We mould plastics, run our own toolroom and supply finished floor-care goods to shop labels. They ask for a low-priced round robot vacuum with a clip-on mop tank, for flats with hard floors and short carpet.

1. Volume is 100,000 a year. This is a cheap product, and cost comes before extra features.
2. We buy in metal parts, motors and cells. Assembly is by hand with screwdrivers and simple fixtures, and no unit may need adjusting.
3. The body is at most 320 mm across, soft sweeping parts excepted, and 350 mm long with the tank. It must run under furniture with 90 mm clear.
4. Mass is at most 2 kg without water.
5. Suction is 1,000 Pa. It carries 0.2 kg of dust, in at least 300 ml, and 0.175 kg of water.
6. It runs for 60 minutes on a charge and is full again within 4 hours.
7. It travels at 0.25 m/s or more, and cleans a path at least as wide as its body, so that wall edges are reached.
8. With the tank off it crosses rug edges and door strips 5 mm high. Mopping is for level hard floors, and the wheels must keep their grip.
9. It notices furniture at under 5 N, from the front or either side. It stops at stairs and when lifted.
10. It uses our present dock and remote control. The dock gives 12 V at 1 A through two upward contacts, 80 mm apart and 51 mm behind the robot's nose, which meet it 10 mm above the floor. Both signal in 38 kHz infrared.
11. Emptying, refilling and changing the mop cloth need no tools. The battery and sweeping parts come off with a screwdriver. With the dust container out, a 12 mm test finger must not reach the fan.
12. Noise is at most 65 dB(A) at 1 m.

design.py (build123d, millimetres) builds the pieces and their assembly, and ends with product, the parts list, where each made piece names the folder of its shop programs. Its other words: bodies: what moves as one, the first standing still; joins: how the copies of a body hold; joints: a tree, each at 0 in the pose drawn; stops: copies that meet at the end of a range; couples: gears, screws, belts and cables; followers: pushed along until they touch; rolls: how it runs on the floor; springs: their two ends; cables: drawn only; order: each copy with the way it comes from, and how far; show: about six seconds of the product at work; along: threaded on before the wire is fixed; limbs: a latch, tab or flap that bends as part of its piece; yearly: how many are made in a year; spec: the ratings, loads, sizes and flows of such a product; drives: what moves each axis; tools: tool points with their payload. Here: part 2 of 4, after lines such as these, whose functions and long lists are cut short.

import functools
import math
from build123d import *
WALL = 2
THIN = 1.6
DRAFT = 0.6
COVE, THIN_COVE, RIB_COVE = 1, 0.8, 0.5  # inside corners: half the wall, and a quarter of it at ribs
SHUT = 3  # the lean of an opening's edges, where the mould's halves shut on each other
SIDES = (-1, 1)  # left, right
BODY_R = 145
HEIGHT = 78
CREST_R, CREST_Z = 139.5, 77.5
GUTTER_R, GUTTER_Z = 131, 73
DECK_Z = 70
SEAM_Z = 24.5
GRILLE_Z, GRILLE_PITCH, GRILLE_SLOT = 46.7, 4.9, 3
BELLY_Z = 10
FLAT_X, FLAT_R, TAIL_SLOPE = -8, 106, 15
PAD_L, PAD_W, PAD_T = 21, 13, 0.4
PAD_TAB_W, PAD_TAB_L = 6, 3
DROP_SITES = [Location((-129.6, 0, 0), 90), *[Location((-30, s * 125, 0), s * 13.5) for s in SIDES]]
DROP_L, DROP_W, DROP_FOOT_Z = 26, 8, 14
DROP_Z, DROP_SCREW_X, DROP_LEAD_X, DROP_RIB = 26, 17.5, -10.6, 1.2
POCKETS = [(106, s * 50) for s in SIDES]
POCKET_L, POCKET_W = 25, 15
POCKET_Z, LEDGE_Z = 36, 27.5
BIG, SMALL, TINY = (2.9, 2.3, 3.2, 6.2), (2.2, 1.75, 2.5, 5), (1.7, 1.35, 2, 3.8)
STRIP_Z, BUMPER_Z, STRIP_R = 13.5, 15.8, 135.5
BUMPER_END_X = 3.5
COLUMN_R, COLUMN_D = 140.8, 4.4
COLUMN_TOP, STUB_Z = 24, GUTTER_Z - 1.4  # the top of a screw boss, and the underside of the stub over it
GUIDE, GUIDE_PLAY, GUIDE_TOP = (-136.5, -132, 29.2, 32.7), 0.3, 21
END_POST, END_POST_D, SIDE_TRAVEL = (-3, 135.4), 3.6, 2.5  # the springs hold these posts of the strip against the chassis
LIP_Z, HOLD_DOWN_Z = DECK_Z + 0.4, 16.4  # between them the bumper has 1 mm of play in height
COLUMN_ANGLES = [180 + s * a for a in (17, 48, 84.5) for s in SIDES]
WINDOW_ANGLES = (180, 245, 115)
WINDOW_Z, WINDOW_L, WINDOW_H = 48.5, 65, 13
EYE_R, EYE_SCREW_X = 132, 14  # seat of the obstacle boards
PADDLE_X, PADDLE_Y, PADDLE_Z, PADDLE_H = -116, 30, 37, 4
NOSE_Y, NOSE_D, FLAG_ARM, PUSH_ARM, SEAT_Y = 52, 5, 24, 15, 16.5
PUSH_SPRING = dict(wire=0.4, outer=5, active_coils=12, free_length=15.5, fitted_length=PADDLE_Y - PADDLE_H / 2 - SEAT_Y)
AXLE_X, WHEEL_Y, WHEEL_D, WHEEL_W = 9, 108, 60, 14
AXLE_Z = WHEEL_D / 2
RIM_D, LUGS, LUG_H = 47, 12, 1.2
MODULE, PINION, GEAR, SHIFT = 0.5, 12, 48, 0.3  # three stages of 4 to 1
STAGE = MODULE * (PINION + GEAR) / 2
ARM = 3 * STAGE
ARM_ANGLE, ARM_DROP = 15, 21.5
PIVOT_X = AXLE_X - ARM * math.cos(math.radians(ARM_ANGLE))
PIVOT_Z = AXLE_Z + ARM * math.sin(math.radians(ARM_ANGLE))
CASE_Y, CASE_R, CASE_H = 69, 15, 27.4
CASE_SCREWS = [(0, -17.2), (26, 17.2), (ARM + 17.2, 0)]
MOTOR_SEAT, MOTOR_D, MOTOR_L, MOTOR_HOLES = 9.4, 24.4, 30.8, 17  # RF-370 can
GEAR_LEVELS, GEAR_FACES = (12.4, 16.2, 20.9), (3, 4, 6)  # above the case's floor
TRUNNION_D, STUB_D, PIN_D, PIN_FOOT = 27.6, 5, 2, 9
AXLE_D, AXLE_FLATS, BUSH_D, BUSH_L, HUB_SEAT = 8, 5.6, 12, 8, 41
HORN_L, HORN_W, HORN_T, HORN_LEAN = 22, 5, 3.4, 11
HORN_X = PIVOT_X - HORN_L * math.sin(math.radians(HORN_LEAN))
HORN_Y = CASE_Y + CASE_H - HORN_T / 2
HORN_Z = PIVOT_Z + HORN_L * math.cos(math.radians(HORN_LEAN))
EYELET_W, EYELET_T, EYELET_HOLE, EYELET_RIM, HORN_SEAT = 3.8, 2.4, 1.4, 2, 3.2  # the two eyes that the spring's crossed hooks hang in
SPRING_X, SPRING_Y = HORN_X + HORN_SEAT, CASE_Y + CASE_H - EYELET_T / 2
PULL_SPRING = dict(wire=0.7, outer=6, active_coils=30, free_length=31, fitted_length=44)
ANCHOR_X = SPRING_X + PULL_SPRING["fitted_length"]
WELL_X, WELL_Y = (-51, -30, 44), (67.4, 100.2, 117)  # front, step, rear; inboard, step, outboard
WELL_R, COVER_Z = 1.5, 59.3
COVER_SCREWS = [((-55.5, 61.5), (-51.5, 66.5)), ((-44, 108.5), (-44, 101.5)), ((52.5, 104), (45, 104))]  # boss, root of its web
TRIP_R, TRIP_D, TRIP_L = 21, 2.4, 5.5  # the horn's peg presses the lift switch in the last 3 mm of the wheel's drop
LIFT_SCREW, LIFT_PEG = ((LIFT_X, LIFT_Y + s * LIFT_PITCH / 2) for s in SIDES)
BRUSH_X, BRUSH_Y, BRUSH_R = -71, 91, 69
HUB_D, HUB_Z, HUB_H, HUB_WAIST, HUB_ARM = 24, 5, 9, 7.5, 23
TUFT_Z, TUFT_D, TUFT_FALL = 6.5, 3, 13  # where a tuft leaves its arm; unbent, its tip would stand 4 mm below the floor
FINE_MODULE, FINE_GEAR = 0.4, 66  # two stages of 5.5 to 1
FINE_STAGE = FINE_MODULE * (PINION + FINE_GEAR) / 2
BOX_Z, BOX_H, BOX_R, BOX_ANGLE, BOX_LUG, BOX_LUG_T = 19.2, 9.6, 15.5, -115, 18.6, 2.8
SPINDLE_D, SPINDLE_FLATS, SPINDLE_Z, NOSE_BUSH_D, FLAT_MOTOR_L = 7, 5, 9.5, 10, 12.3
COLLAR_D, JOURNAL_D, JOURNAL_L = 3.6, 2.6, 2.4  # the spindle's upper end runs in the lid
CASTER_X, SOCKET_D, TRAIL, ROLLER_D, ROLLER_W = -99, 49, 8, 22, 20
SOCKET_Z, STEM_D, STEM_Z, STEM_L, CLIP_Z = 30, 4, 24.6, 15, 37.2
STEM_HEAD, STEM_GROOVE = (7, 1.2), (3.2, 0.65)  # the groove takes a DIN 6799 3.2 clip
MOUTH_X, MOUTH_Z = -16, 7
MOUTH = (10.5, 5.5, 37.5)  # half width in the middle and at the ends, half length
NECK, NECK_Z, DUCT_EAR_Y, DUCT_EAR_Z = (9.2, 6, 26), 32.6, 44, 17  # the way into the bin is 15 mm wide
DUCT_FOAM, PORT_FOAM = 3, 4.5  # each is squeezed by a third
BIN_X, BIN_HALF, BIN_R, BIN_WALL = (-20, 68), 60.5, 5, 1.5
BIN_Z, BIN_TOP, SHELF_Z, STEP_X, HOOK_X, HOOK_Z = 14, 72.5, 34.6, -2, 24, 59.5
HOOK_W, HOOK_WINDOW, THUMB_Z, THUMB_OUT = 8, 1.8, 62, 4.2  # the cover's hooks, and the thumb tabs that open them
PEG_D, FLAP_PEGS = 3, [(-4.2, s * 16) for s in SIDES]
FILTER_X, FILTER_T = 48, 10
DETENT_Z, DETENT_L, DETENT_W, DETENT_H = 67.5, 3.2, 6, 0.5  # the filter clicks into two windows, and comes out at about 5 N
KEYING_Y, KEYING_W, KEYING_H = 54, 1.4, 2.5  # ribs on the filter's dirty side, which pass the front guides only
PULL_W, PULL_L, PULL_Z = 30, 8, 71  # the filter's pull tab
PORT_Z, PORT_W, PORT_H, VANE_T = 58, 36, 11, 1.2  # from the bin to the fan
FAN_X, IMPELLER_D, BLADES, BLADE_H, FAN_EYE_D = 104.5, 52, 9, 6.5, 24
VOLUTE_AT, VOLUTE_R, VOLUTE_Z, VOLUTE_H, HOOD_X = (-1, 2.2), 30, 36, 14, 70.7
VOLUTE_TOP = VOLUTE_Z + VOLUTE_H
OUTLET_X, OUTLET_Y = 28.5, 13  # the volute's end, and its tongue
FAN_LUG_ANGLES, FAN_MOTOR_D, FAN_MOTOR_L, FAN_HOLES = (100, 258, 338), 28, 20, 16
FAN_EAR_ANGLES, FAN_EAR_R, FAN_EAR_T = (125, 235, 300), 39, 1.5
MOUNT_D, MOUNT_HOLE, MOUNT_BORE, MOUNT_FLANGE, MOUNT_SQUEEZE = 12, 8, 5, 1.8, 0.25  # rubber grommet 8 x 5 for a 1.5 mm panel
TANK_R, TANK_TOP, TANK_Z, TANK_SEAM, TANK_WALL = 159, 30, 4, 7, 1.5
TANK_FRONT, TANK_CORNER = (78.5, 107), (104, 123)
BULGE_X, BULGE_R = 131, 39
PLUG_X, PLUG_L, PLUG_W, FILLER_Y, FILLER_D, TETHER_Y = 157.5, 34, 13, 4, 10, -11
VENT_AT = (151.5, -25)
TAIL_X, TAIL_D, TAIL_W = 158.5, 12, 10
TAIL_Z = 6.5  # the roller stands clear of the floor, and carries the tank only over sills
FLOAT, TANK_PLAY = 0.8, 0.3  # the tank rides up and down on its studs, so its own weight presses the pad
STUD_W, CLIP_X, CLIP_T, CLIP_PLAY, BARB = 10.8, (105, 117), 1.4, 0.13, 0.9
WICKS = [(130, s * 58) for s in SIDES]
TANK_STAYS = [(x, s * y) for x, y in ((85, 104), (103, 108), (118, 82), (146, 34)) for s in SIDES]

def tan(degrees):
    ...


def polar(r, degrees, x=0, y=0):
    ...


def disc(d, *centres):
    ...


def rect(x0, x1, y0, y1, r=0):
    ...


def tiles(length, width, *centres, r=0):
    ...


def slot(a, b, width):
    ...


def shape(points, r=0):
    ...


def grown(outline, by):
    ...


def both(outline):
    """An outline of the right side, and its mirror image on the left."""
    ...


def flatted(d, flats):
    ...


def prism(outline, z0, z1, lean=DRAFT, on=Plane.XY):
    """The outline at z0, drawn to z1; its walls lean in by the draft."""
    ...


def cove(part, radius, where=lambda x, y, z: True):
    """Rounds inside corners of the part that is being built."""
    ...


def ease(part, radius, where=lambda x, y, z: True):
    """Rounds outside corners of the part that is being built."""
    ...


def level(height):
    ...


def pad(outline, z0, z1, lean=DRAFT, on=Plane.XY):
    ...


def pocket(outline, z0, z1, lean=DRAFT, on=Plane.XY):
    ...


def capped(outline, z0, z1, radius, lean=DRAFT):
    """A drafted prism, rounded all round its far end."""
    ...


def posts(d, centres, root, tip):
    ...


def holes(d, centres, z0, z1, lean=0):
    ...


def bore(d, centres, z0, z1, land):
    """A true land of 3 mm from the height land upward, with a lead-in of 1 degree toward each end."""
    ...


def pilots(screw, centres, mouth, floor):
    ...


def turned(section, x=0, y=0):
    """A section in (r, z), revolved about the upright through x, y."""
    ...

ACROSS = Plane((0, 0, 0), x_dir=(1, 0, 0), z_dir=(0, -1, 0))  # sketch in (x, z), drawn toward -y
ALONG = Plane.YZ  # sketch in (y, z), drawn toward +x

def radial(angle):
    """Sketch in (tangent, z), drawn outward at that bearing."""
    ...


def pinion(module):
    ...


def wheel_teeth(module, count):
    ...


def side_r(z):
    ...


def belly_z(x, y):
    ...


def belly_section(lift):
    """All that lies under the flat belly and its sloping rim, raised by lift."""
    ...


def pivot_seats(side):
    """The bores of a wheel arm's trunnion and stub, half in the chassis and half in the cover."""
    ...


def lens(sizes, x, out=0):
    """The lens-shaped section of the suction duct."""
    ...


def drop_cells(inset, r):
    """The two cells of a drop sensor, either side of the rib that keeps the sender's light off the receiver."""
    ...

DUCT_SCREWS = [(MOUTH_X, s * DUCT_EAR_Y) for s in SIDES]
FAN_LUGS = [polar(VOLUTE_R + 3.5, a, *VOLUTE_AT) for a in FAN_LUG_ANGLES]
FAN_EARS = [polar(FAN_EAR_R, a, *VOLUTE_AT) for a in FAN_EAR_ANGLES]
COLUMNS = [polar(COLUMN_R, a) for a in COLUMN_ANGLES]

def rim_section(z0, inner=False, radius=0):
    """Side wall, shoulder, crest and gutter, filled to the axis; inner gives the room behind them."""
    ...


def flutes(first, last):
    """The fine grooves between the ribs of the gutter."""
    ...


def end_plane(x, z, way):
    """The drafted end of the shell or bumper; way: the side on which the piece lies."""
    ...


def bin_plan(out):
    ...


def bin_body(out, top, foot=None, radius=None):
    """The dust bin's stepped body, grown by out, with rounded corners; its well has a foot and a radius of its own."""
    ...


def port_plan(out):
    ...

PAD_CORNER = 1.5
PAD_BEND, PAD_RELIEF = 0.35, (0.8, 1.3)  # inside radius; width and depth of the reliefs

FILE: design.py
def make_charging_pad(folded=True):
    """Face down on z = 0; its two tabs go up through the chassis and are folded over."""
    half, top = PAD_L / 2, WALL + PAD_T
    with BuildSketch() as wrap:
        add(rect(-half, half, 0, top, PAD_BEND + PAD_T))
        add(rect(PAD_T - half, half - PAD_T, PAD_T, top - PAD_T, PAD_BEND), mode=Mode.SUBTRACT)
        add(rect(PAD_TAB_L - half, half - PAD_TAB_L, 1, top), mode=Mode.SUBTRACT)
        if not folded:
            rise = top - PAD_BEND - PAD_T
            tip = rise + math.pi / 2 * (PAD_BEND + PAD_T / 2) + PAD_TAB_L - PAD_BEND - PAD_T
            add(rect(-half, half, rise, top), mode=Mode.SUBTRACT)
            add([rect(s * half, s * (half - PAD_T), rise, tip) for s in SIDES])
    with BuildPart() as p:
        pad(pad_face(), 0, PAD_T, 0)
        pad(wrap.sketch, -PAD_TAB_W / 2, PAD_TAB_W / 2, 0, ALONG)
    return p.part


def pad_face():
    """The contact face, with reliefs beside the tabs."""
    reliefs = tiles(PAD_TAB_W + 2 * PAD_RELIEF[0], 2 * PAD_RELIEF[1], *[(0, s * PAD_L / 2) for s in SIDES])
    return tiles(PAD_W, PAD_L, r=PAD_CORNER) - reliefs


def make_drop_cover():
    """Hangs in its housing from z = 0, with a cup each for sender and receiver."""
    depth = DROP_Z - DROP_FOOT_Z - 0.2
    with BuildPart() as p:
        pad(tiles(DROP_L + 2.4, DROP_W + 2.2, r=1.5) + slot((12, 0), (DROP_SCREW_X, 0), 6), 0, 1, 0)
        pad(drop_cells(0.2, 1), 0, -depth)
        pocket(drop_cells(1.3, 0.6), 1, 1.2 - depth)
        holes(SMALL[2], [(DROP_SCREW_X, 0)], 0, 1)
    return p.part


# ---------------------------------------------------------------- bumper
def window_cut(angle, out, start, end, lean):
    """A window's opening in the bumper."""
    axis = 90 * round(angle / 90)  # its walls run along the nearest axis, as the mould's slide does
    sweep = math.degrees(math.asin(WINDOW_L / 2 / side_r(WINDOW_Z)))
    ends = [(polar(side_r(WINDOW_Z), angle - axis + s * sweep)[1] - s * WINDOW_H / 2, WINDOW_Z) for s in SIDES]
    return prism(slot(*ends, WINDOW_H + 2 * out), start, end, lean, radial(axis))


def boss_ways():
    """In plan, the way along which a slide draws off the top of each screw boss."""
    return [rect(x - 4, 40, y - COLUMN_D / 2 - 0.5, y + COLUMN_D / 2 + 0.5) for x, y in COLUMNS]


def make_bumper():
    skin = (rim_section(BUMPER_Z) - rim_section(BUMPER_Z - 1, True, COVE)) - rect(0, GUTTER_R + 3, DECK_Z - 3, LIP_Z)
    boss = disc(COLUMN_D, (COLUMN_R, 0)) + rect(COLUMN_R, BODY_R - 1.5, -1.2, 1.2)
    with BuildPart() as p:
        add(turned(skin))
        split(bisect_by=end_plane(BUMPER_END_X, BUMPER_Z, -1))
        add([window_cut(angle, 0, BODY_R + 1, 100, DRAFT) for angle in WINDOW_ANGLES], mode=Mode.SUBTRACT)
        on_skin = lambda e: all(abs(math.hypot(v.X, v.Y) - side_r(v.Z)) < 0.01 and abs(v.Z - WINDOW_Z) < 8 for v in (e @ 0, e @ 0.5, e @ 1))
        chamfer(p.edges().filter_by(on_skin), 1.1)
        pad(Sketch() + [Rot(0, 0, a) * boss for a in COLUMN_ANGLES], BUMPER_Z, COLUMN_TOP, -DRAFT)
        pilots(SMALL, COLUMNS, BUMPER_Z, COLUMN_TOP - 1.4)
        # over each boss a stub fills the hollow of the crest, and the lip is relieved, so that a slide clears both
        crest = turned(shape([(130, DECK_Z), (142.3, DECK_Z), (CREST_R + 0.5, CREST_Z - 1), (130, STUB_Z - 0.4)]))
        add(prism(disc(COLUMN_D + 0.2, *COLUMNS), STUB_Z, CREST_Z, -DRAFT) & crest)
        pocket((Sketch() + boss_ways()) & disc(2 * (GUTTER_R + 3)), DECK_Z, STUB_Z, 0)
        add(flutes(90, 270), mode=Mode.SUBTRACT)
    return p.part


def make_bumper_strip():
    x, y = END_POST
    lobe = shape([(x - 13, y + 2), (x - 12, y - 2.6), (x + 1.9, y - 2.6), (BUMPER_END_X, BODY_R - WALL - 0.5), (x, BODY_R - WALL)])
    slant = shape([(x + 1.9, y - 2.6), (BUMPER_END_X + 1, y - 2.6), (BUMPER_END_X + 1, BODY_R - WALL - 0.5), (BUMPER_END_X, BODY_R - WALL - 0.5)])
    with BuildPart() as p:
        pad(((disc(2 * BODY_R) - disc(2 * STRIP_R)) & rect(-150, BUMPER_END_X, -150, 150)) + both(lobe) - both(slant), STRIP_Z, BUMPER_Z, 0)
        pocket(Sketch() + [site * tiles(DROP_L + 12, 21, r=3) for site in DROP_SITES[1:]], STRIP_Z, BUMPER_Z, 0)
        pocket(rect(-140, -120, -17.5, 17.5, 3), STRIP_Z, BUMPER_Z, 0)
        holes(44, [(BRUSH_X, s * BRUSH_Y) for s in SIDES], STRIP_Z, BUMPER_Z)
        pad(both(disc(END_POST_D, END_POST) + rect(*GUIDE, 0.6)), BUMPER_Z, GUIDE_TOP)
        # pads at the ends and tabs at the nose reach under the chassis, and keep the bumper down
        pad(both(rect(x - 7, x - 3, y - 2.2, y + 0.6) + Rot(0, 0, 152) * rect(132, STRIP_R + 1, -4, 4)), STRIP_Z, HOLD_DOWN_Z, 0)
        holes(4.6, COLUMNS, STRIP_Z, STRIP_Z + 1)
        holes(SMALL[2], COLUMNS, STRIP_Z, BUMPER_Z)
    return p.part


def make_window():
    """Z points outward from the seat of the obstacle board; the pane lies against the bumper's inside."""
    lo, hi = WINDOW_Z - 12, WINDOW_Z + 12
    wall = turned(shape([(side_r(lo) - WALL, lo), (side_r(hi) - WALL, hi), (side_r(hi) - WALL - 1.5, hi), (side_r(lo) - WALL - 1.5, lo)]))
    bosses = [(s * EYE_SCREW_X, 0) for s in SIDES]
    with BuildPart() as p:
        add(Pos(0, -WINDOW_Z, -EYE_R) * Rot(-90, 0, 0) * wall)
        add(prism(tiles(WINDOW_L + 5, WINDOW_H + 5, r=6), 0, 12, 0), mode=Mode.INTERSECT)
        posts(SMALL[3], bosses, 8.6, 0)
        pilots(SMALL, bosses, 0, 7)
    return p.part


def make_light_baffle():
    """It stands on edge between obstacle board and pane, and keeps the sender's light off the receiver."""
    with BuildPart() as p:
        pad(rect(-9.5, 0, -6, 6), -1.5, 1.5, 0)
    return p.part


NOSE_X = -math.sqrt((side_r(PADDLE_Z + PADDLE_H) - WALL - NOSE_D / 2) ** 2 - NOSE_Y ** 2)


def make_right_paddle():
    """Turns on its post at the origin: the nose bears on the bumper, the flag stands in the light gate."""
    with BuildPart() as p:
        pad(disc(8.4) + slot((0, 0), (NOSE_X - PADDLE_X, NOSE_Y - PADDLE_Y), NOSE_D) + rect(0, FLAG_ARM + 1, -PADDLE_H / 2, PADDLE_H / 2), 0, PADDLE_H, 0)
        pocket(slot((-3.5, 5.3), (NOSE_X - PADDLE_X, NOSE_Y - PADDLE_Y), 2), PADDLE_H, 1.6, 0)
        pad(tiles(1.6, PADDLE_H, (FLAG_ARM, 0)), PADDLE_H, 12)
        pad(disc(3.6, (PUSH_ARM, PADDLE_H / 2)), PADDLE_H / 2, PADDLE_H / 2 + 2.5, 10, ACROSS)
        holes(5, [(0, 0)], 0, PADDLE_H)
    return p.part


def mirrored(part):
    with BuildPart() as p:
        add(part)
        mirror(about=Plane.XZ, mode=Mode.REPLACE)
    return p.part


def make_left_paddle():
    return mirrored(make_right_paddle())


def coil(sizes):
    with BuildPart() as p:
        pad(disc(sizes["outer"]) - disc(sizes["outer"] - 2 * sizes["wire"]), 0, sizes["fitted_length"], 0)
    return p.part


def make_bumper_spring():
    return coil(PUSH_SPRING)


# ---------------------------------------------------------------- wheel modules: x along the arm from the pivot, z outward from the case's floor
GEAR_PINS = [(k * STAGE, 0) for k in (1, 2, 3)]


def case_plan(inset=0):
    return slot((0, 0), (ARM, 0), 2 * (CASE_R - inset))


def case_lugs():
    return Sketch() + [slot((min(x, ARM), 0), (x, y), 6) for x, y in CASE_SCREWS]


def make_left_gearcase():
    lean = Rot(0, 0, ARM_ANGLE + HORN_LEAN)
    tip = lean * Pos(0, HORN_L) * Rot(0, 0, -HORN_LEAN)  # its x runs along the spring
    with BuildPart() as p:
        pad(case_plan(), CASE_H, 0, 1)
        pad(case_lugs(), CASE_H, CASE_H - 7, 1)
        pad(lean * (rect(-HORN_W / 2, HORN_W / 2, 0, HORN_L) + disc(HORN_W, (0, HORN_L))), CASE_H, CASE_H - HORN_T, 1)
        pad(tip * slot((0, 0), (HORN_SEAT + EYELET_RIM - EYELET_W / 2, 0), EYELET_W), CASE_H, CASE_H - EYELET_T, 0)
        pocket(tip * disc(EYELET_HOLE, (HORN_SEAT - EYELET_HOLE / 2, 0)), CASE_H, CASE_H - HORN_T, 0)
        pad(lean * disc(TRIP_D, (0, TRIP_R)), CASE_H - HORN_T, CASE_H - HORN_T - TRIP_L)
        pad(disc(2 * CASE_R - 1.2), 0, -1.7)  # thrust collar
        pad(disc(TRUNNION_D), -1.7, -3.8)
        pocket(case_plan(1.7), CASE_H, MOTOR_SEAT + THIN, 1)
        pocket(case_plan(2.1) - disc(MOTOR_D + 3.6), MOTOR_SEAT + THIN, THIN, 1)
        cove(p.part, THIN_COVE, level(THIN))
        for at, d, top in zip(GEAR_PINS, (4.6, 4.6, 5.2), (GEAR_LEVELS[0] - 0.2, GEAR_LEVELS[1] - 0.2, GEAR_LEVELS[1] - 0.6)):
            posts(d, [at], THIN, top)
        bore(PIN_D - 0.03, GEAR_PINS, PIN_FOOT, GEAR_LEVELS[1], PIN_FOOT)
        holes(2.4, GEAR_PINS[1:], 0, PIN_FOOT - 1.2, DRAFT)
        pocket(disc(MOTOR_D + 0.2), MOTOR_SEAT, -3.8, -DRAFT)
        cove(p.part, THIN_COVE, level(MOTOR_SEAT))
        holes(6.5, [(0, 0)], MOTOR_SEAT, MOTOR_SEAT + THIN)
        holes(3.2, [(0, s * MOTOR_HOLES / 2) for s in SIDES], MOTOR_SEAT, MOTOR_SEAT + THIN)
        pilots(SMALL, CASE_SCREWS, CASE_H, CASE_H - 6)
    return p.part


def make_right_gearcase():
    return mirrored(make_left_gearcase())


def make_left_gearcase_lid():
    top = CASE_H + THIN
    shoulder = WELL_Y[1] + 0.1 - CASE_Y
    with BuildPart() as p:
        pad(case_plan() + case_lugs(), CASE_H, top, 0)
        pad((case_plan(1.85) - case_plan(3)) & rect(-20, STAGE + 2, -20, 20), CASE_H, CASE_H - 1.5, 0)  # lap joint
        posts(4.6, GEAR_PINS[:1], CASE_H, GEAR_LEVELS[1] + GEAR_FACES[1] + 0.5)
        pad(disc(8), top, shoulder)
        pad(disc(STUB_D), shoulder, shoulder + 2.3, 0)
        holes(2.8, [(0, 0)], CASE_H, shoulder + 1, DRAFT)
        pad(disc(BUSH_D + 4, (ARM, 0)), top, CASE_H + BUSH_L)
        bore(BUSH_D - 0.05, [(ARM, 0)], CASE_H, CASE_H + BUSH_L, CASE_H)
        pad(disc(5, *GEAR_PINS[:2]), top, top + 1.2)  # caps that shut the pins in
        bore(PIN_D + 0.05, GEAR_PINS[:2], GEAR_LEVELS[1], top + 0.1, top - 2.9)
        holes(SMALL[2], CASE_SCREWS, CASE_H, top)
    return p.part


def make_right_gearcase_lid():
    return mirrored(make_left_gearcase_lid())


def make_wheel_pinion():
    with BuildPart() as p:
        pad(pinion(MODULE), 0, GEAR_FACES[0] + 1, 0)
        holes(PIN_D - 0.06, [(0, 0)], 0, GEAR_FACES[0] + 1)
    return p.part


def cluster(module, count, face, height):
    """A wheel with its pinion on top, running on a 2 mm pin; the web is thinned from the pinion's side."""
    with BuildPart() as p:
        pad(wheel_teeth(module, count), 0, face, 0)
        pad(pinion(module), face, height, 0)
        pocket(disc(module * count - 5) - disc(module * PINION + 3), face, THIN, 3)
        bore(PIN_D + 0.12, [(0, 0)], 0, height, height / 2 - 1.5)
    return p.part


def make_first_gear():
    return cluster(MODULE, GEAR, GEAR_FACES[0], GEAR_LEVELS[1] + GEAR_FACES[1] + 0.3 - GEAR_LEVELS[0])


def make_second_gear():
    return cluster(MODULE, GEAR, GEAR_FACES[1], CASE_H - 0.2 - GEAR_LEVELS[1])


def make_axle_gear():
    """The last wheel and the axle in one: it runs on a pin inboard and in the bush outboard, and drives the hub by two flats."""
    z = lambda level: level - GEAR_LEVELS[2]
    with BuildPart() as p:
        pad(wheel_teeth(MODULE, GEAR), 0, GEAR_FACES[2], 0)
        pocket(disc(MODULE * GEAR - 5) - disc(AXLE_D + 1.4), GEAR_FACES[2], 2, 2)
        pad(disc(AXLE_D + 1.2), GEAR_FACES[2], z(CASE_H - 0.1), 0)
        pad(disc(AXLE_D - 0.08), z(CASE_H - 0.1), z(CASE_H + BUSH_L + 0.2))
        pad(flatted(AXLE_D - 0.3, AXLE_FLATS), z(CASE_H + BUSH_L + 0.2), z(HUB_SEAT))
        holes(PIN_D + 0.3, [(0, 0)], 0, z(CASE_H + 2), DRAFT)
        holes(BIG[1], [(0, 0)], z(HUB_SEAT), z(CASE_H + 3.6), DRAFT)
    return p.part


TYRE_STRETCH, BEAD = 1, 0.6
RIM_KEYS = [polar(RIM_D / 2, 45 + 90 * k) for k in range(4)]


def make_wheel_hub():
    """Z = 0 is the wheel's middle plane, +z outboard."""
    half = WHEEL_W / 2
    z = lambda level: CASE_Y + level - WHEEL_Y
    with BuildPart() as p:
        pad(disc(RIM_D) + disc(2, *RIM_KEYS), -half + 1, half - 0.5, 0.8)
        pad(disc(RIM_D + 2 * BEAD), -half + 1, -half + 2, 3)
        pocket(disc(RIM_D - 3.6), -half + 1, half - 0.5 - THIN, 0.8)
        posts(AXLE_D + 3.6, [(0, 0)], half - 2, z(CASE_H + BUSH_L + 0.2))
        pad(Sketch() + [Rot(0, 0, 60 * k) * rect(4.5, RIM_D / 2 - 1.2, -0.6, 0.6) for k in range(6)], half - 2, -2)
        cove(p.part, THIN_COVE, level(half - 0.5 - THIN))
        pocket(flatted(AXLE_D - 0.2, AXLE_FLATS + 0.1), z(CASE_H + BUSH_L + 0.2), z(HUB_SEAT))
        holes(BIG[2], [(0, 0)], z(HUB_SEAT), half)
        holes(7, [(0, 0)], half, z(HUB_SEAT) + 2, DRAFT)
        pocket(disc(RIM_D - 3.4) - disc(RIM_D - 5.6), half - 0.5, half - 0.9, 0)
    return p.part


def make_tyre():
    half, base = WHEEL_W / 2, WHEEL_D - 2 * LUG_H
    fan = lambda at, width: shape([(0, 0), polar(WHEEL_D, at - width / 2), polar(WHEEL_D, at + width / 2)])
    pitch = 360 / LUGS
    with BuildPart() as p:
        for s in SIDES:  # two staggered rows of lugs
            lugs = Sketch() + [fan(pitch * (k + (s + 1) / 4) - ARM_ANGLE, 0.56 * pitch) & (disc(WHEEL_D) - disc(base - 2)) for k in range(LUGS)]
            pad(disc(base) + lugs, 0, s * half)
        pocket(disc(RIM_D - TYRE_STRETCH) + disc(2, *RIM_KEYS), -half + 2, half, 0.8)
        pocket(disc(RIM_D + 2 * BEAD) + disc(2.1, *RIM_KEYS), -half + 0.95, -half + 2, 0)
        pocket(disc(RIM_D) + disc(2.1, *RIM_KEYS), -half, -half + 1, 0)  # this lip snaps over the hub's bead
        cells = Sketch() + [fan(20 * k, 16) & (disc(base - 3.2) - disc(RIM_D + 3.8)) for k in range(18)]
        for s in SIDES:
            pocket(cells, s * half, s * 2)
    return p.part


def cover_body(inset):
    """The wheel cover's outside; with an inset, the room in it."""
    (x0, x1, x2), (y0, y1, y2), out = WELL_X, WELL_Y, 1.9 - inset
    radius = THIN_COVE + THIN - inset
    with BuildPart() as bay:
        pad(rect(-60, 60, 60, 125), PIVOT_Z - 1, PIVOT_Z + 8 - inset, 0)
        arch = prism(disc(WHEEL_D + 6.6 - 2 * inset, (AXLE_X, AXLE_Z)), -90, -125, 0, ACROSS)
        add(arch & prism(rect(-60, 60, WHEEL_Y - 9.9 + inset, 130), PIVOT_Z - 1, HEIGHT))
        ease(bay.part, radius, lambda x, y, z: y < y1 + 1 and z > COVER_Z)
        add(prism(rect(x1 - out, x2 + out, y1 - 10, y2 + out), PIVOT_Z, HEIGHT), mode=Mode.INTERSECT)
        cove(bay.part, THIN_COVE + inset, lambda x, y, z: y > y1)
        ease(bay.part, radius, lambda x, y, z: y > y1 + 1 and z > PIVOT_Z + 0.1)
    with BuildPart() as p:
        pad(rect(x0 - out, x2 + out, y0 - out, y1 + out), PIVOT_Z, COVER_Z - inset)
        ease(p.part, radius, lambda x, y, z: z > PIVOT_Z + 0.1)
        add(bay.part)
    return p.part


def anchor_window():
    """The anchor's eye is moulded through this window under it."""
    return rect(ANCHOR_X - EYELET_RIM - 0.2, ANCHOR_X + EYELET_HOLE + 0.6, SPRING_Y - EYELET_W / 2, SPRING_Y + EYELET_W / 2)

def make_right_wheel_cover():
    rise = COVER_Z - PIVOT_Z
    lean = math.radians(ARM_DROP - HORN_LEAN)
    bosses = [at for at, _ in COVER_SCREWS]
    with BuildSketch() as cross:
        add(tiles(12, THIN) + tiles(THIN, 12))
        fillet([v for v in cross.vertices() if math.hypot(v.X, v.Y) < THIN], THIN_COVE)
    with BuildPart() as p:
        add(cover_body(0))
        pad(Sketch() + [slot(at, web, BIG[3] + 0.4) for at, web in COVER_SCREWS], PIVOT_Z, PIVOT_Z + WALL, 0)
        add(cover_body(THIN), mode=Mode.SUBTRACT)
        add(pivot_seats(1), mode=Mode.SUBTRACT)
        holes(BIG[2], bosses, PIVOT_Z, PIVOT_Z + WALL)
        # the robot's weight stands on this cross of ribs; the rear end of the horn's slot stops the arm's drop
        add(Pos(AXLE_X - 4, CASE_Y + 10) * prism(cross.sketch, COVER_Z - 1, PIVOT_Z + 1) - arm_place(1) * prism(case_plan(), CASE_H, 0, 1))
        pocket(rect(HORN_X - HORN_W / 2 - 0.4, PIVOT_X + (HORN_W / 2 + rise * math.sin(lean)) / math.cos(lean), HORN_Y - 2.3, HORN_Y + 2.3), COVER_Z - THIN, COVER_Z, 0)
        pocket(rect(HORN_X - HORN_W / 2 - 0.4, HORN_X + 2, HORN_Y - HORN_T / 2 - TRIP_L - 0.5, HORN_Y), COVER_Z - THIN, COVER_Z, 0)  # passes over the horn's peg
        # the spring's anchor: a post with an eye that points forward
        post, top = ANCHOR_X + EYELET_HOLE + 0.6, HORN_Z + EYELET_T / 2
        pad(shape([(post, COVER_Z), (post + 7, COVER_Z), (post + 2.2, top), (post, top)]), -SPRING_Y - EYELET_W / 2, -SPRING_Y + EYELET_W / 2, 0, ACROSS)
        pad(slot((ANCHOR_X - EYELET_RIM + EYELET_W / 2, SPRING_Y), (post + 2, SPRING_Y), EYELET_W) & anchor_window(), top - EYELET_T, top, 0)
        holes(EYELET_HOLE, [(ANCHOR_X + EYELET_HOLE / 2, SPRING_Y)], top - EYELET_T, top)
        pocket(anchor_window(), COVER_Z - THIN, COVER_Z, 0)
        pad(disc(TINY[3], LIFT_SCREW), COVER_Z - 1, COVER_Z - 3.6, 0)
        pilots(TINY, [LIFT_SCREW], COVER_Z, COVER_Z - 3.6)
        pad(disc(1.9, LIFT_PEG), COVER_Z, COVER_Z + 2.8)
    return p.part


def make_left_wheel_cover():
    return mirrored(make_right_wheel_cover())


def make_suspension_spring():
    return coil(PULL_SPRING)


# ---------------------------------------------------------------- brush drives: the spindle at the origin, the motor toward +x
def box_plan(inset=0):
    return slot((0, 0), (2 * FINE_STAGE, 0), 2 * (BOX_R - inset))


BOX_LUGS = [(FINE_STAGE, s * BOX_LUG) for s in SIDES]
BOX_FLOOR, BOX_GEARS = 1.4, 1.8


def make_brush_gearcase():
    with BuildPart() as p:
        add(capped(box_plan(), BOX_H, 0, 1.5 * BOX_FLOOR))
        pad(slot(*BOX_LUGS, 6), BOX_H, BOX_H - BOX_LUG_T, 0)
        add(capped(box_plan(1.4), BOX_H, BOX_FLOOR, BOX_FLOOR / 2), mode=Mode.SUBTRACT)
        pad(disc(NOSE_BUSH_D), BOX_GEARS - 0.1, HUB_Z + HUB_H + 1 - BOX_Z)
        pad(disc(4, (FINE_STAGE, 0)), BOX_FLOOR, BOX_GEARS - 0.1, 0)
        holes(SPINDLE_D + 0.2, [(0, 0)], BOX_GEARS, -5, 1)
        holes(PIN_D - 0.04, [(FINE_STAGE, 0)], 0, BOX_GEARS)
        holes(SMALL[2], BOX_LUGS, BOX_H - BOX_LUG_T, BOX_H)
    return p.part


def make_brush_gearcase_lid():
    top = BOX_H + THIN
    with BuildPart() as p:
        pad(box_plan() + slot(*BOX_LUGS, 6), BOX_H, top, 0)
        pad(box_plan(1.55) - box_plan(2.6), BOX_H, BOX_H - 1, 0)
        pad(disc(4.6, (FINE_STAGE, 0)), BOX_H, BOX_H - 1.1, 0)
        pad(disc(4.6, (FINE_STAGE, 0)), top, top + 2)  # shuts the pin in
        bore(PIN_D + 0.05, [(FINE_STAGE, 0)], BOX_H - 1.1, top + 1, top - 2)
        pad(disc(JOURNAL_D + 2.8), top, BOX_H + JOURNAL_L + 1.4)  # the spindle's upper bearing
        holes(JOURNAL_D + 0.15, [(0, 0)], BOX_H, BOX_H + JOURNAL_L + 0.2)
        holes(6.1, [(2 * FINE_STAGE, 0)], BOX_H, top)
        holes(2.2, [(2 * FINE_STAGE, s * MOTOR_HOLES / 2) for s in SIDES], BOX_H, top)
        holes(SMALL[2], BOX_LUGS, BOX_H, top)
    return p.part


def make_brush_pinion():
    with BuildPart() as p:
        pad(pinion(FINE_MODULE), 0, 3.6, 0)
        holes(PIN_D - 0.06, [(0, 0)], 0, 3.6)
    return p.part


def make_brush_gear():
    return cluster(FINE_MODULE, FINE_GEAR, 2.5, 6.5)


def make_brush_spindle():
    """The last wheel and its spindle, which runs in the case's nose below and in the lid above."""
    z = lambda height: height - BOX_Z - BOX_GEARS
    shoulder = BOX_H - BOX_GEARS - 0.2
    with BuildPart() as p:
        pad(wheel_teeth(FINE_MODULE, FINE_GEAR), 0, 3.5, 0)
        pocket(disc(FINE_MODULE * FINE_GEAR - 5), 3.5, THIN, 3)
        pad(disc(COLLAR_D), shoulder, THIN, -DRAFT)
        pad(disc(JOURNAL_D), shoulder, shoulder + JOURNAL_L, 0)
        chamfer(p.edges().group_by(Axis.Z)[-1], 0.3)
        pad(disc(SPINDLE_D), 0, z(HUB_Z + HUB_H), 1)
        pad(flatted(SPINDLE_D - 0.4, SPINDLE_FLATS), z(HUB_Z + HUB_H), z(SPINDLE_Z), 1)
        holes(SMALL[1], [(0, 0)], z(SPINDLE_Z), 1, DRAFT)
    return p.part


ARM_TURNS = (0, 120, 240)
TUFT_DEPTH = 8
TUFT_MOUTH = Location((HUB_ARM, 0, TUFT_Z), (0, 90 + TUFT_FALL, 0))  # its z runs out along the tuft


def make_brush_hub(drilled=True):
    """Z as in the product. The arms slope down, and aim the tufts at the floor."""
    top, r = HUB_Z + HUB_H, HUB_D / 2
    with BuildSketch() as section:
        with BuildLine():
            ThreePointArc((3, HUB_Z), (8, HUB_Z + 0.8), (r, HUB_WAIST))
            Polyline((r, HUB_WAIST), (r - 0.1, top), (0, top), (0, HUB_Z), (3, HUB_Z))
        make_face()
    arm = shape([(r - 3, -3.85), (HUB_ARM, -3.1), (HUB_ARM, 3.1), (r - 3, 3.85)])
    slope = TUFT_MOUTH * prism(tiles(4.8, 12), -HUB_ARM, 2, 0)
    with BuildPart() as p:
        add(turned(section.sketch))
        sloped = (prism(arm, HUB_WAIST, top, 2) + prism(arm, HUB_WAIST, 3, 2)) & slope
        add([Rot(0, 0, a) * sloped for a in ARM_TURNS])
        add(turned(shape([(5, HUB_Z + 2), (r - THIN - 0.1, HUB_WAIST + 0.9), (r - THIN, top), (4.9, top)])), mode=Mode.SUBTRACT)
        if drilled:
            hole = turned(shape([(0, -TUFT_DEPTH - 0.9), (TUFT_D / 2, -TUFT_DEPTH), (TUFT_D / 2, 1), (0, 1)]))
            add([Rot(0, 0, a) * TUFT_MOUTH * hole for a in ARM_TURNS], mode=Mode.SUBTRACT)
        pocket(flatted(SPINDLE_D - 0.3, SPINDLE_FLATS + 0.1), top, SPINDLE_Z, 1)
        holes(SMALL[2], [(0, 0)], HUB_Z, SPINDLE_Z)
        holes(4.8, [(0, 0)], HUB_Z, SPINDLE_Z - 1.6)
    return p.part


def make_tuft():
    """A tuft of nylon bristles, fanning out along +x; it leaves its arm straight, and the floor bends it up."""
    start = HUB_ARM + 1
    with BuildPart() as p:
        add(TUFT_MOUTH * prism(disc(TUFT_D + 0.06), -TUFT_DEPTH, 0.6, 0))
        add(TUFT_MOUTH * prism(tiles(2.6, 4.4, r=1), 0.6, 3.4, 0))
        for rise, count in ((0, 9), (1, 8)):
            strands = []
            for k in range(count):
                across = k - (count - 1) / 2
                x, y = BRUSH_R - across ** 2 / 50, across * 1.7
                strands.append(shape([(start, across * 0.42 - 0.35), (x, y - 0.4), (x, y + 0.4), (start, across * 0.42 + 0.35)]))
            with BuildSketch() as bend:
                with BuildLine():
                    low, high = (TangentArc((start, TUFT_Z - 1.15 + z), (BRUSH_R, z), tangent=polar(1, -TUFT_FALL)) for z in (rise, rise + 0.8))
                    Line(low @ 0, high @ 0)
                    Line(low @ 1, high @ 1)
                make_face()
            add(prism(Sketch() + strands, -1, HUB_Z + HUB_H, 0) & prism(bend.sketch, -10, 10, 0, ACROSS))
    return p.part


def make_felt_washer():
    with BuildPart() as p:
        pad(disc(15) - disc(SPINDLE_D), 0, 1, 0)
    return p.part


# ---------------------------------------------------------------- caster: the swivel axis at the origin, z as in the product
ROLLER_Z = ROLLER_D / 2
SWIVEL_WAIST = 18
FORK_BORE = 2.92  # grips the 3 mm pin


def swivel_body(inset, top):
    with BuildPart() as p:
        with BuildSketch(Plane.XY.offset(7.5 + inset)):
            add(disc(32 - 2 * inset, (TRAIL - 1.2, 0)))
        with BuildSketch(Plane.XY.offset(SWIVEL_WAIST + inset / 2)):
            add(disc(SOCKET_D - 2.4 - 2 * inset))
        loft()
        pad(disc(SOCKET_D - 2.4 - 2 * inset), SWIVEL_WAIST + inset / 2, top, -1.2)
        if inset:
            ease(p.part, THIN_COVE, level(SWIVEL_WAIST + inset / 2))
    return p.part


def make_caster_body():
    fork = tiles(ROLLER_D + 2, ROLLER_W + 1, (TRAIL, 0), r=5)
    with BuildPart() as p:
        add(swivel_body(0, SOCKET_Z - 1.5))
        add(swivel_body(THIN, SOCKET_Z) - prism(grown(fork, THIN) + rect(TRAIL + 5, 30, -13.5, 13.5), 7, STEM_Z + 0.6), mode=Mode.SUBTRACT)
        posts(8, [(0, 0)], STEM_Z, SOCKET_Z - 0.8)
        pad(disc(11), STEM_Z - 2, STEM_Z + 1.4)
        add(capped(fork, 7, STEM_Z - 1.3, THIN_COVE), mode=Mode.SUBTRACT)
        holes(STEM_HEAD[0] + 0.6, [(0, 0)], 7, STEM_Z, DRAFT)
        holes(STEM_D - 0.06, [(0, 0)], STEM_Z, SOCKET_Z)
        pocket(disc(FORK_BORE, (TRAIL, ROLLER_Z)), -25, 25, 0, ACROSS)
        pocket(both(rect(TRAIL - 2.2, TRAIL + 2.2, ROLLER_W / 2 + 2.3, 14.8)), 7, ROLLER_Z + 1, 0)  # the pin's ends show through these
    return p.part


def make_caster_roller():
    half, r = ROLLER_W / 2, ROLLER_D / 2
    with BuildSketch() as section:
        with BuildLine():
            ThreePointArc((r - 2.6, -half + 0.4), (r, 0), (r - 2.6, half - 0.4))
            Polyline((r - 2.6, half - 0.4), (r - 4, half - 0.4), (r - 4.2, 1), (3.5, 1), (3.3, half), (1.72, half), (1.57, 1.5), (1.57, -1.5), (1.72, -half), (3.3, -half), (3.5, -1), (r - 4.2, -1), (r - 4, -half + 0.4), (r - 2.6, -half + 0.4))
        make_face()
    return turned(section.sketch)


def make_caster_stem():
    with BuildPart() as p:
        pad(disc(STEM_HEAD[0]), 0, -STEM_HEAD[1], 0)
        pad(disc(STEM_D), 0, STEM_L, 0)
        chamfer(p.edges().group_by(Axis.Z)[-1], 0.4)
        pocket(disc(STEM_D + 1) - disc(STEM_GROOVE[0]), CLIP_Z - STEM_Z, CLIP_Z - STEM_Z + STEM_GROOVE[1], 0)
    return p.part


# ---------------------------------------------------------------- air path
DUCT_WAIST, DUCT_THROAT = DUCT_EAR_Z + 1.8, 31.1


def funnel(out):
    with BuildPart() as p:
        with BuildSketch(Plane.XY.offset(DUCT_WAIST)):
            add(lens(MOUTH, MOUTH_X, out))
        with BuildSketch(Plane.XY.offset(DUCT_THROAT)):
            add(lens(NECK, MOUTH_X, out))
        loft()
        pad(lens(MOUTH, MOUTH_X, out), DUCT_WAIST, MOUTH_Z, -1 if out else 1)
        pad(lens(NECK, MOUTH_X, out), DUCT_THROAT, NECK_Z, 0)
    return p.part


def make_duct():
    with BuildPart() as p:
        add(funnel(0))
        pad(both(slot((MOUTH_X, MOUTH[2] - 1), DUCT_SCREWS[1], 6.5)), DUCT_EAR_Z, DUCT_WAIST, 0)
        add(funnel(-1.5), mode=Mode.SUBTRACT)
        holes(SMALL[2], DUCT_SCREWS, DUCT_EAR_Z, DUCT_WAIST)
    return p.part


def make_duct_gasket():
    with BuildPart() as p:
        pad(lens(NECK, MOUTH_X, 1.4) - lens(NECK, MOUTH_X, -1.7), 0, DUCT_FOAM, 0)
    return p.part


def detent_windows():
    return tiles(DETENT_W + 0.4, DETENT_L, (FILTER_X + DETENT_W / 2, DETENT_Z))


def make_dust_bin():
    guide = lambda x, y: rect(x - 1.05, x + 1.05, y, BIN_HALF + 1)
    with BuildPart() as p:
        add(bin_body(0, BIN_TOP))
        pad(tiles(12, 2 * BIN_HALF + 1.8, (HOOK_X, 0)), BIN_TOP, HOOK_Z)  # ledges for the cover's hooks
        add(bin_body(-BIN_WALL, BIN_TOP + 1), mode=Mode.SUBTRACT)
        # suction seats the filter on the rear guides; turned round, it stands on them with its ribs
        guides = both(guide(FILTER_X - 1.15, KEYING_Y + KEYING_W + 0.3) + guide(FILTER_X + FILTER_T + 1.15, KEYING_Y - 1))
        add(prism(guides, BIN_Z + 1, BIN_TOP - 3.5, 0.5) & bin_body(-0.5, BIN_TOP))
        cove(p.part, RIB_COVE, lambda x, y, z: (FILTER_X - 3 < x < FILTER_X - 1.5 or FILTER_X + FILTER_T < x < FILTER_X + FILTER_T + 3) and z < BIN_TOP - 4)
        pocket(lens(NECK, MOUTH_X, -1.7), SHELF_Z, SHELF_Z + BIN_WALL, 0)
        pad(disc(PEG_D, *FLAP_PEGS), SHELF_Z + 1, SHELF_Z + BIN_WALL + FLAP_T + 1.9, 0)
        pocket(port_plan(0), BIN_X[1] + 1, BIN_X[1] - 3, 0, ALONG)
        pocket(detent_windows(), -BIN_HALF - 1, BIN_HALF + 1, 0, ACROSS)  # the filter's frame covers them
    return p.part


def make_bin_cover():
    top = BIN_TOP + BIN_WALL
    grips = [(HOOK_X - 4, s * 9) for s in SIDES]
    y, x0, x1 = BIN_HALF + 1.05, HOOK_X - HOOK_W / 2, HOOK_X + HOOK_W / 2
    hook = shape([(y, top), (y + 1.3, top), (y + 1.05, HOOK_Z - 2.6), (y + 0.1, HOOK_Z - 2.6), (y - 0.95, HOOK_Z - 0.6), (y - 0.95, HOOK_Z - 0.05), (y - 0.15, HOOK_Z - 0.05), (y, BIN_TOP)])
    # squeezed at the top with 7 N, a thumb tab swings its barb out from under the ledge
    out = y + 1.3 + THUMB_OUT
    thumb = shape([(y + 0.5, THUMB_Z), (out - 0.15, THUMB_Z), (out, BIN_TOP), (out, top), (out - THIN + 0.1, top), (out - THIN - 0.1, THUMB_Z + THIN), (y + 0.5, THUMB_Z + THIN)])
    slant = (BIN_TOP - HOOK_Z + 3) * tan(SHUT)
    taper = shape([(x0, top), (x0, BIN_TOP), (x0 + slant, HOOK_Z - 3), (x1 - slant, HOOK_Z - 3), (x1, BIN_TOP), (x1, top)])
    with BuildPart() as p:
        pad(bin_plan(0) + tiles(15, 2 * y + 2.6, (HOOK_X, 0)), BIN_TOP, top, 0)
        pad((bin_plan(-BIN_WALL - 0.15) - bin_plan(-BIN_WALL - 1.35)) - rect(FILTER_X - 0.3, FILTER_X + FILTER_T + 0.3, -70, 70), BIN_TOP, BIN_TOP - 2.5, 0)
        add(capped(tiles(25, 16.5, *grips, r=4), BIN_TOP, top - 12.5, THIN_COVE + BIN_WALL, 2))  # finger grips
        cove(p.part, 0.7, lambda x, y, z: abs(y) < 20 and abs(x - HOOK_X) < 20)
        add(capped(tiles(22, 13.5, *grips, r=2.5), top, top - 11, THIN_COVE, 2), mode=Mode.SUBTRACT)
        pocket(both(rect(x0, x1, y - HOOK_WINDOW, y)), BIN_TOP, top, 0)
        add(prism(both_ways(hook + thumb), x0, x1, 0, ALONG) & prism(taper, -out, out, 0, ACROSS))
    return p.part


def both_ways(outline):
    """An outline in (y, z) and its mirror image."""
    with BuildSketch() as s:
        add(outline)
        mirror(about=Plane.YZ)
    return s.sketch


FLAP, FLAP_T, FLAP_ROOT, FLAP_OPEN = (-25.3, 0.5, -26, 26), 0.4, -7.6, 80  # about 100 Pa of suction lift it off the bin's inlet


def make_inlet_flap():
    with BuildPart() as p:
        pad(rect(*FLAP, 3) - disc(PEG_D, *FLAP_PEGS), 0, FLAP_T, 0)
    return p.part


def make_flap_clamp():
    with BuildPart() as p:
        pad(tiles(5.6, 50, (FLAP_PEGS[0][0], 0), r=1.5), 0, 1.8, 3)
        holes(PEG_D + 0.1, FLAP_PEGS, 0, 1.8)
    return p.part


def filter_plan(inset):
    """In (y, z): it follows the bin's walls."""
    z0, z1, half = BIN_Z + BIN_WALL, BIN_TOP, BIN_HALF - BIN_WALL - 0.1
    foot = half - (z1 - z0) * tan(1)
    with BuildSketch() as s:
        add(shape([(inset - foot, z0 + inset), (foot - inset, z0 + inset), (half - inset, z1 - inset), (inset - half, z1 - inset)]))
        if not inset:
            fillet(s.vertices().group_by(Axis.Y)[0], THIN_COVE)
    return s.sketch


def make_filter_frame():
    """Z = 0 is its dirty side."""
    edge = BIN_HALF - BIN_WALL - 0.1 - (BIN_TOP - DETENT_Z) * tan(1)
    low, high = DETENT_Z - DETENT_L / 2, DETENT_Z + DETENT_L / 2
    detent = shape([(edge - 0.5, low), (edge, low), (edge + DETENT_H, DETENT_Z - 0.2), (edge + DETENT_H, DETENT_Z + 0.2), (edge, high), (edge - 0.5, high)])
    with BuildPart() as p:
        pad(filter_plan(0), 0, FILTER_T)
        chamfer(p.edges().group_by(Axis.Z)[-1], 0.4)  # clears the fillets of the rear guides
        pad(both_ways(detent), 0, DETENT_W)
        pocket(filter_plan(1.8), FILTER_T, 1.2)
        pocket(filter_plan(5) - tiles(2, 200, *[(s * 19, 0) for s in SIDES]), 0, 1.2, 0)
        pad(both_ways(rect(KEYING_Y, KEYING_Y + KEYING_W, BIN_Z + BIN_WALL + 1, BIN_TOP - 4)), 0, -KEYING_H, 0)
        pad(tiles(PULL_W, WALL, (0, PULL_Z)), 0, -PULL_L)
    return p.part


def make_mesh():
    with BuildPart() as p:
        pad(filter_plan(1.95), 1.2, 1.5, 0)
    return p.part


def make_pleats():
    half, folds = BIN_HALF - BIN_WALL - 3.1, 44
    zigzag = [(-half + 2 * half * k / folds, 1.5 + (k % 2) * (FILTER_T - 3.2)) for k in range(folds + 1)]
    with BuildPart() as p:
        pad(shape(zigzag + [(x, z + 1.2) for x, z in zigzag[::-1]]), -(BIN_Z + BIN_WALL + 1.9), -(BIN_TOP - 1.9), 0, ACROSS)
    return p.part


# The fan stands about its shaft, z as in the product.
IMPELLER_Z = VOLUTE_Z + THIN + 2.2


def volute_plan(out):
    x, y = VOLUTE_AT
    return disc(2 * (VOLUTE_R + out), VOLUTE_AT) + rect(x, OUTLET_X + (0 if out else 3), OUTLET_Y - out, y + VOLUTE_R + out - 0.2)


def outlet_face(inset=0):
    """What lies beyond the outlet's leaning end."""
    x = OUTLET_X - inset
    return prism(shape([(x, VOLUTE_TOP), (x + 4, VOLUTE_TOP), (x + 4, VOLUTE_Z), (x - VOLUTE_H * tan(SHUT), VOLUTE_Z)]), -OUTLET_Y + THIN, -50, 0, ACROSS)


def fan_lugs():
    return Sketch() + [slot(VOLUTE_AT, at, SMALL[3] + 0.2) for at in FAN_LUGS]


FAN_SCREWS = [polar(FAN_HOLES / 2, 120 * k) for k in range(3)]


def make_volute():
    """It hangs in three grommets, and touches nothing hard. Each grommet slides into its ear through a throat."""
    ears = Sketch() + [slot(VOLUTE_AT, at, MOUNT_D + 1) for at in FAN_EARS]
    throats = Sketch() + [slot(at, polar(10, a, *at), MOUNT_HOLE - 1.4) for at, a in zip(FAN_EARS, FAN_EAR_ANGLES)]
    with BuildPart() as p:
        pad(volute_plan(THIN) + fan_lugs(), VOLUTE_TOP, VOLUTE_Z)
        pad(ears - disc(MOUNT_HOLE, *FAN_EARS) - throats, VOLUTE_TOP, VOLUTE_TOP - FAN_EAR_T, 0)
        add(outlet_face(), mode=Mode.SUBTRACT)
        pocket(volute_plan(0), VOLUTE_TOP, VOLUTE_Z + THIN)
        cove(p.part, THIN_COVE, level(VOLUTE_Z + THIN))
        pilots(SMALL, FAN_LUGS, VOLUTE_TOP, VOLUTE_Z + THIN)
        holes(8.1, [(0, 0)], VOLUTE_Z, VOLUTE_Z + THIN)
        holes(2.2, FAN_SCREWS, VOLUTE_Z, VOLUTE_Z + THIN)
    return p.part


def hood_tunnel():
    """From the port to the impeller's eye; it widens toward the port, and two vanes keep fingers out."""
    pitch = (PORT_W + VANE_T) / 3
    channels = [rect(k * pitch - (pitch - VANE_T) / 2, k * pitch + (pitch - VANE_T) / 2, VOLUTE_TOP + THIN, PORT_Z + PORT_H / 2 + 0.6, 1.5) for k in (-1, 0, 1)]
    with BuildPart() as p:
        pad(Sketch() + channels, HOOD_X - FAN_X, FAN_EYE_D / 2 + 1.5, 0.5, ALONG)
        ease(p.part, THIN_COVE, lambda x, y, z: x > FAN_EYE_D / 2)
    return p.part


def make_fan_cover():
    port = HOOD_X - FAN_X
    with BuildPart() as p:
        pad(volute_plan(THIN) + fan_lugs() + rect(port + 1, 0, -PORT_W / 2 - 3, PORT_W / 2 + 3), VOLUTE_TOP, VOLUTE_TOP + THIN, 0)
        pad(rect(port + 1, FAN_EYE_D / 2 + 3.3, -PORT_W / 2 - THIN, PORT_W / 2 + THIN), VOLUTE_TOP, PORT_Z + PORT_H / 2 + 2.1)
        ease(p.part, THIN_COVE + THIN, lambda x, y, z: x > port + 3 and z > VOLUTE_TOP + THIN + 1)
        pad(rect(port, port + 2.6, -23.5, 23.5), VOLUTE_TOP, DECK_Z - WALL - 0.4)
        cove(p.part, THIN_COVE, lambda x, y, z: z > VOLUTE_TOP + THIN - 0.1 and abs(y) < PORT_W / 2 + THIN)
        chamfer(p.faces().sort_by(Axis.Z)[-1].edges().sort_by(Axis.X)[0], 1.5)  # leads the bin's gasket in
        add(hood_tunnel(), mode=Mode.SUBTRACT)
        holes(FAN_EYE_D, [(0, 0)], VOLUTE_TOP, VOLUTE_TOP + THIN + 1)
        holes(SMALL[2], FAN_LUGS, VOLUTE_TOP, VOLUTE_TOP + THIN)
    return p.part


BLADE_SEAT = 0.4  # how far the blades enter the shroud


def blades(out=0):
    """Backward-curved: the impeller turns clockwise, seen from above."""
    r, eye = IMPELLER_D / 2, FAN_EYE_D / 2
    with BuildSketch() as blade:
        with BuildLine():
            ThreePointArc(polar(eye - 1, 0), polar(18.5, 35), polar(r - 1, 60))
            Line(polar(r - 1, 60), polar(r - 1, 64))
            ThreePointArc(polar(r - 1, 64), polar(18.5, 41), polar(eye - 1, 10))
            Line(polar(eye - 1, 10), polar(eye - 1, 0))
        make_face()
    return Sketch() + [Rot(0, 0, 360 * k / BLADES) * grown(blade.sketch, out) for k in range(BLADES)]


def make_impeller():
    with BuildPart() as p:
        pad(disc(IMPELLER_D), 0, 1.3, 0)
        pad(blades(), 1.3, 1.3 + BLADE_H)
        pad(disc(8), 1.3, 7, 12)
        holes(2.97, [(0, 0)], 0, 7)
    return p.part


def make_shroud():
    r, eye = IMPELLER_D / 2, FAN_EYE_D / 2
    with BuildPart() as p:
        add(turned(shape([(eye, -BLADE_SEAT), (r, -BLADE_SEAT), (r, 1.1), (eye + 1.6, 1.1), (eye + 1.2, 1.9), (eye, 1.9)])))
        pocket(blades(0.03), -BLADE_SEAT, 0, 0)
    return p.part


def make_port_gasket():
    with BuildPart() as p:
        pad(tiles(PORT_W + 10, PORT_H + 2 * PORT_FOAM + 0.2, r=2) - tiles(PORT_W, PORT_H, r=2), 0, PORT_FOAM, 0)
    return p.part


FOAM_R, FOAM_T, FOAM_ARC, FOAM_H = side_r(GRILLE_Z) - WALL, 3, 44, 22


def make_exhaust_foam():
    with BuildPart() as p:
        with BuildSketch(Plane.XZ.rotated((0, 0, -FOAM_ARC / 2))):
            add(rect(FOAM_R - FOAM_T, FOAM_R, -FOAM_H / 2, FOAM_H / 2))
        revolve(axis=Axis.Z, revolution_arc=FOAM_ARC)
    return p.part


# ---------------------------------------------------------------- mop tank
@functools.cache
def tank_plan(inset=0):
    (x0, y0), (x1, y1) = TANK_FRONT, TANK_CORNER
    far = (2 * x1 - x0, 2 * y1 - y0)
    with BuildSketch() as s:
        add(disc(2 * TANK_R) + disc(2 * BULGE_R, (BULGE_X, 0)))
        add(shape([(x0, -y0), (far[0], -far[1]), (180, -far[1]), (180, far[1]), far, (x0, y0)]), mode=Mode.INTERSECT)
        fillet([v for v in s.vertices() if 10 < abs(v.Y) < 50], 22)
        fillet([v for v in s.vertices() if abs(v.Y) > y0 + 5], 12)
    return grown(s.sketch, -inset)


def tail_room(wall):
    """What the robot's tail takes, with room for the tank to rise, and grown by a wall."""
    with BuildPart() as p:
        pad(disc(2 * (side_r(SEAM_Z) + 0.4 + wall)), BELLY_Z - 4, TANK_TOP + 2, -DRAFT)
        add(turned(belly_section(-FLOAT - 0.2 - wall), FLAT_X), mode=Mode.SUBTRACT)
        ease(p.part, THIN_COVE + wall, lambda x, y, z: z < TANK_TOP)
    return p.part


STUD_Y = POCKETS[1][1] - POCKET_W / 2 + TANK_PLAY  # inner face of a stud
CLIP_Y = POCKETS[1][1] + POCKET_W / 2 - (LEDGE_Z - BELLY_Z) * tan(DRAFT) - CLIP_PLAY  # outer face of a clip, where it passes the sill
STUD_TOP, BARB_Z = POCKET_Z - WALL - FLOAT, LEDGE_Z + FLOAT + BARB - CLIP_PLAY
CLIP_ROOT = belly_z(CLIP_X[0], CLIP_Y - CLIP_T) - FLOAT - 0.7


def stud_plan(inset):
    x, half = POCKETS[1][0], POCKET_L / 2 - TANK_PLAY - inset
    return both(rect(x - half, x + half, STUD_Y + inset, STUD_Y + STUD_W - inset, max(2.2 - inset, 1.2)))


def make_tank_top():
    ceiling = TANK_TOP - TANK_WALL
    # The clips face outward, near the tank's centre of mass. Each lets go at a pull of about 10 N, over a ramp of 45 degrees
    y = CLIP_Y
    clip = shape([(y - CLIP_T - 0.2, CLIP_ROOT), (y + 0.13, CLIP_ROOT), (y, BARB_Z - BARB), (y + BARB, BARB_Z), (y + BARB, BARB_Z + 0.3), (y - 0.5, STUD_TOP - 0.3), (y - CLIP_T + 0.05, STUD_TOP - 0.3)])
    with BuildPart() as room:
        pad(tank_plan(TANK_WALL), TANK_SEAM - 1, ceiling)
        add(tail_room(TANK_WALL), mode=Mode.SUBTRACT)
        ease(room.part, THIN_COVE, level(ceiling))
        ease(room.part, THIN_COVE, lambda x, y, z: z > TANK_SEAM and x < TANK_FRONT[0] + 2 * TANK_WALL)
    with BuildPart() as p:
        pad(tank_plan(), TANK_SEAM, TANK_TOP)
        chamfer(p.edges().group_by(Axis.Z)[-1], 0.8)
        add(tail_room(0), mode=Mode.SUBTRACT)
        pad(stud_plan(0), BELLY_Z - 1, STUD_TOP)
        chamfer(p.faces().sort_by(Axis.Z)[-2:].edges(), 1.2)
        pad(both_ways(clip), *CLIP_X, 0, ALONG)
        cove(p.part, RIB_COVE, lambda x, y, z: z < BARB_Z - 2 * BARB)
        add(room.part, mode=Mode.SUBTRACT)
        pocket(stud_plan(TANK_WALL), TANK_SEAM, STUD_TOP - TANK_WALL - 0.2)
        cove(p.part, THIN_COVE, level(STUD_TOP - TANK_WALL - 0.2))
        for at in WICKS:  # they hold the pressure plates down
            posts(2.4, [at], belly_z(*at) - FLOAT - 1, TANK_Z + TANK_WALL + 2.9)
        pad(disc(FILLER_D + 3, (PLUG_X, FILLER_Y)), ceiling, ceiling - 2.5)
        holes(FILLER_D, [(PLUG_X, FILLER_Y)], TANK_TOP, ceiling - 2.5)
        holes(2.4, [(PLUG_X, TETHER_Y)], TANK_TOP, ceiling)
        holes(8, [VENT_AT], TANK_TOP, TANK_TOP - 0.5, 60)
        holes(1, [VENT_AT], TANK_TOP, ceiling)
    return p.part


def cradle_plan(out):
    return tiles(TAIL_D + 3 + 2 * out, TAIL_W + 8 + 2 * out, (TAIL_X, 0), r=1 + out)


def make_tank_base():
    floor, axle, crown = TANK_Z + TANK_WALL, TAIL_Z, TAIL_Z + TAIL_D / 2
    with BuildPart() as p:
        pad(tank_plan(-0.3), TANK_SEAM, TANK_Z, 0)
        pad(rect(58, TANK_FRONT[0] + 1, -72, 72, 4), TANK_Z, floor, 0)
        pad(tank_plan(TANK_WALL + 0.15) - rect(0, 108, -98, 98), TANK_SEAM, TANK_SEAM + 1, 0)  # tongue of the welded joint
        pocket(tank_plan(TANK_WALL + 1.2), TANK_SEAM + 1, floor, 0)
        pad(cradle_plan(1.3), floor, axle + 3)
        pad(tiles(TAIL_D + 4, TAIL_W + 4, (TAIL_X, 0), r=2), floor, crown + 2.3)
        pocket(cradle_plan(0), axle + 1.65, TANK_Z, -DRAFT)
        pocket(tiles(TAIL_D + 1.4, TAIL_W + 1, (TAIL_X, 0), r=0.8), TANK_Z, crown + 0.8)
        pad(disc(2.2, *[polar(7.3, 120 * k, *at) for at in WICKS for k in range(3)]), floor, floor + 3, 0)
        pad(disc(6, *TANK_STAYS), floor, floor + 7)  # hollow stays, which show through the smoked top
        holes(3.6, TANK_STAYS, floor + 7, floor, DRAFT)
        holes(1.5, WICKS, TANK_Z, floor)  # drip holes
    return p.part


def make_plug():
    """Z = 0 lies on the tank's top."""
    half = (PLUG_L - PLUG_W) / 2
    with BuildPart() as p:
        pad(slot((0, -half), (0, half), PLUG_W), 0, 2, 0)
        fillet(p.edges().group_by(Axis.Z)[-1], 0.8)
        pad(disc(PLUG_W - 2.4, (0, -half)), 2, 2.8, 50)  # boss over the tether
        pocket(disc(6, (TETHER_Y + 7.5, 4.3)), -PLUG_W, PLUG_W, 0, ALONG)  # the cap folds back at this groove
        pad(rect(-4, 4, half + 2, half + 4.5, 1), 1, 3.6, 5)  # pull tab
        r = FILLER_D / 2  # its wall is squeezed by 15 %, and a bead holds it under the collar
        add(turned(shape([(0, 0), (r + 0.3, 0), (r + 0.3, -4), (r + 0.7, -4.5), (r - 0.4, -6), (0, -6)]), 0, FILLER_Y))
        holes(FILLER_D - 3.2, [(0, FILLER_Y)], -6, 0, 3)
        add(turned(shape([(0, 0), (1.35, 0), (1.35, -TANK_WALL - 0.1), (2, -TANK_WALL - 0.1), (0.8, -5), (0.6, -12), (0, -12)]), 0, TETHER_Y))
    return p.part


def make_wick():
    with BuildPart() as p:
        pad(disc(12), 0, 2, 0)
    return p.part


def make_pressure_plate():
    with BuildPart() as p:
        pad(disc(12.2), 0, 1.2, 0)
    return p.part

def make_tail_roller():
    r, half = TAIL_D / 2, TAIL_W / 2
    side = [(0, half + 3), (1.5, half + 3), (1.5, half), (2, half), (2.1, 1), (r - 1.9, 1), (r - 1.8, half), (r - 0.6, half)]
    return turned(shape([*side, (r, 0), *[(x, -z) for x, z in side[::-1]]]))
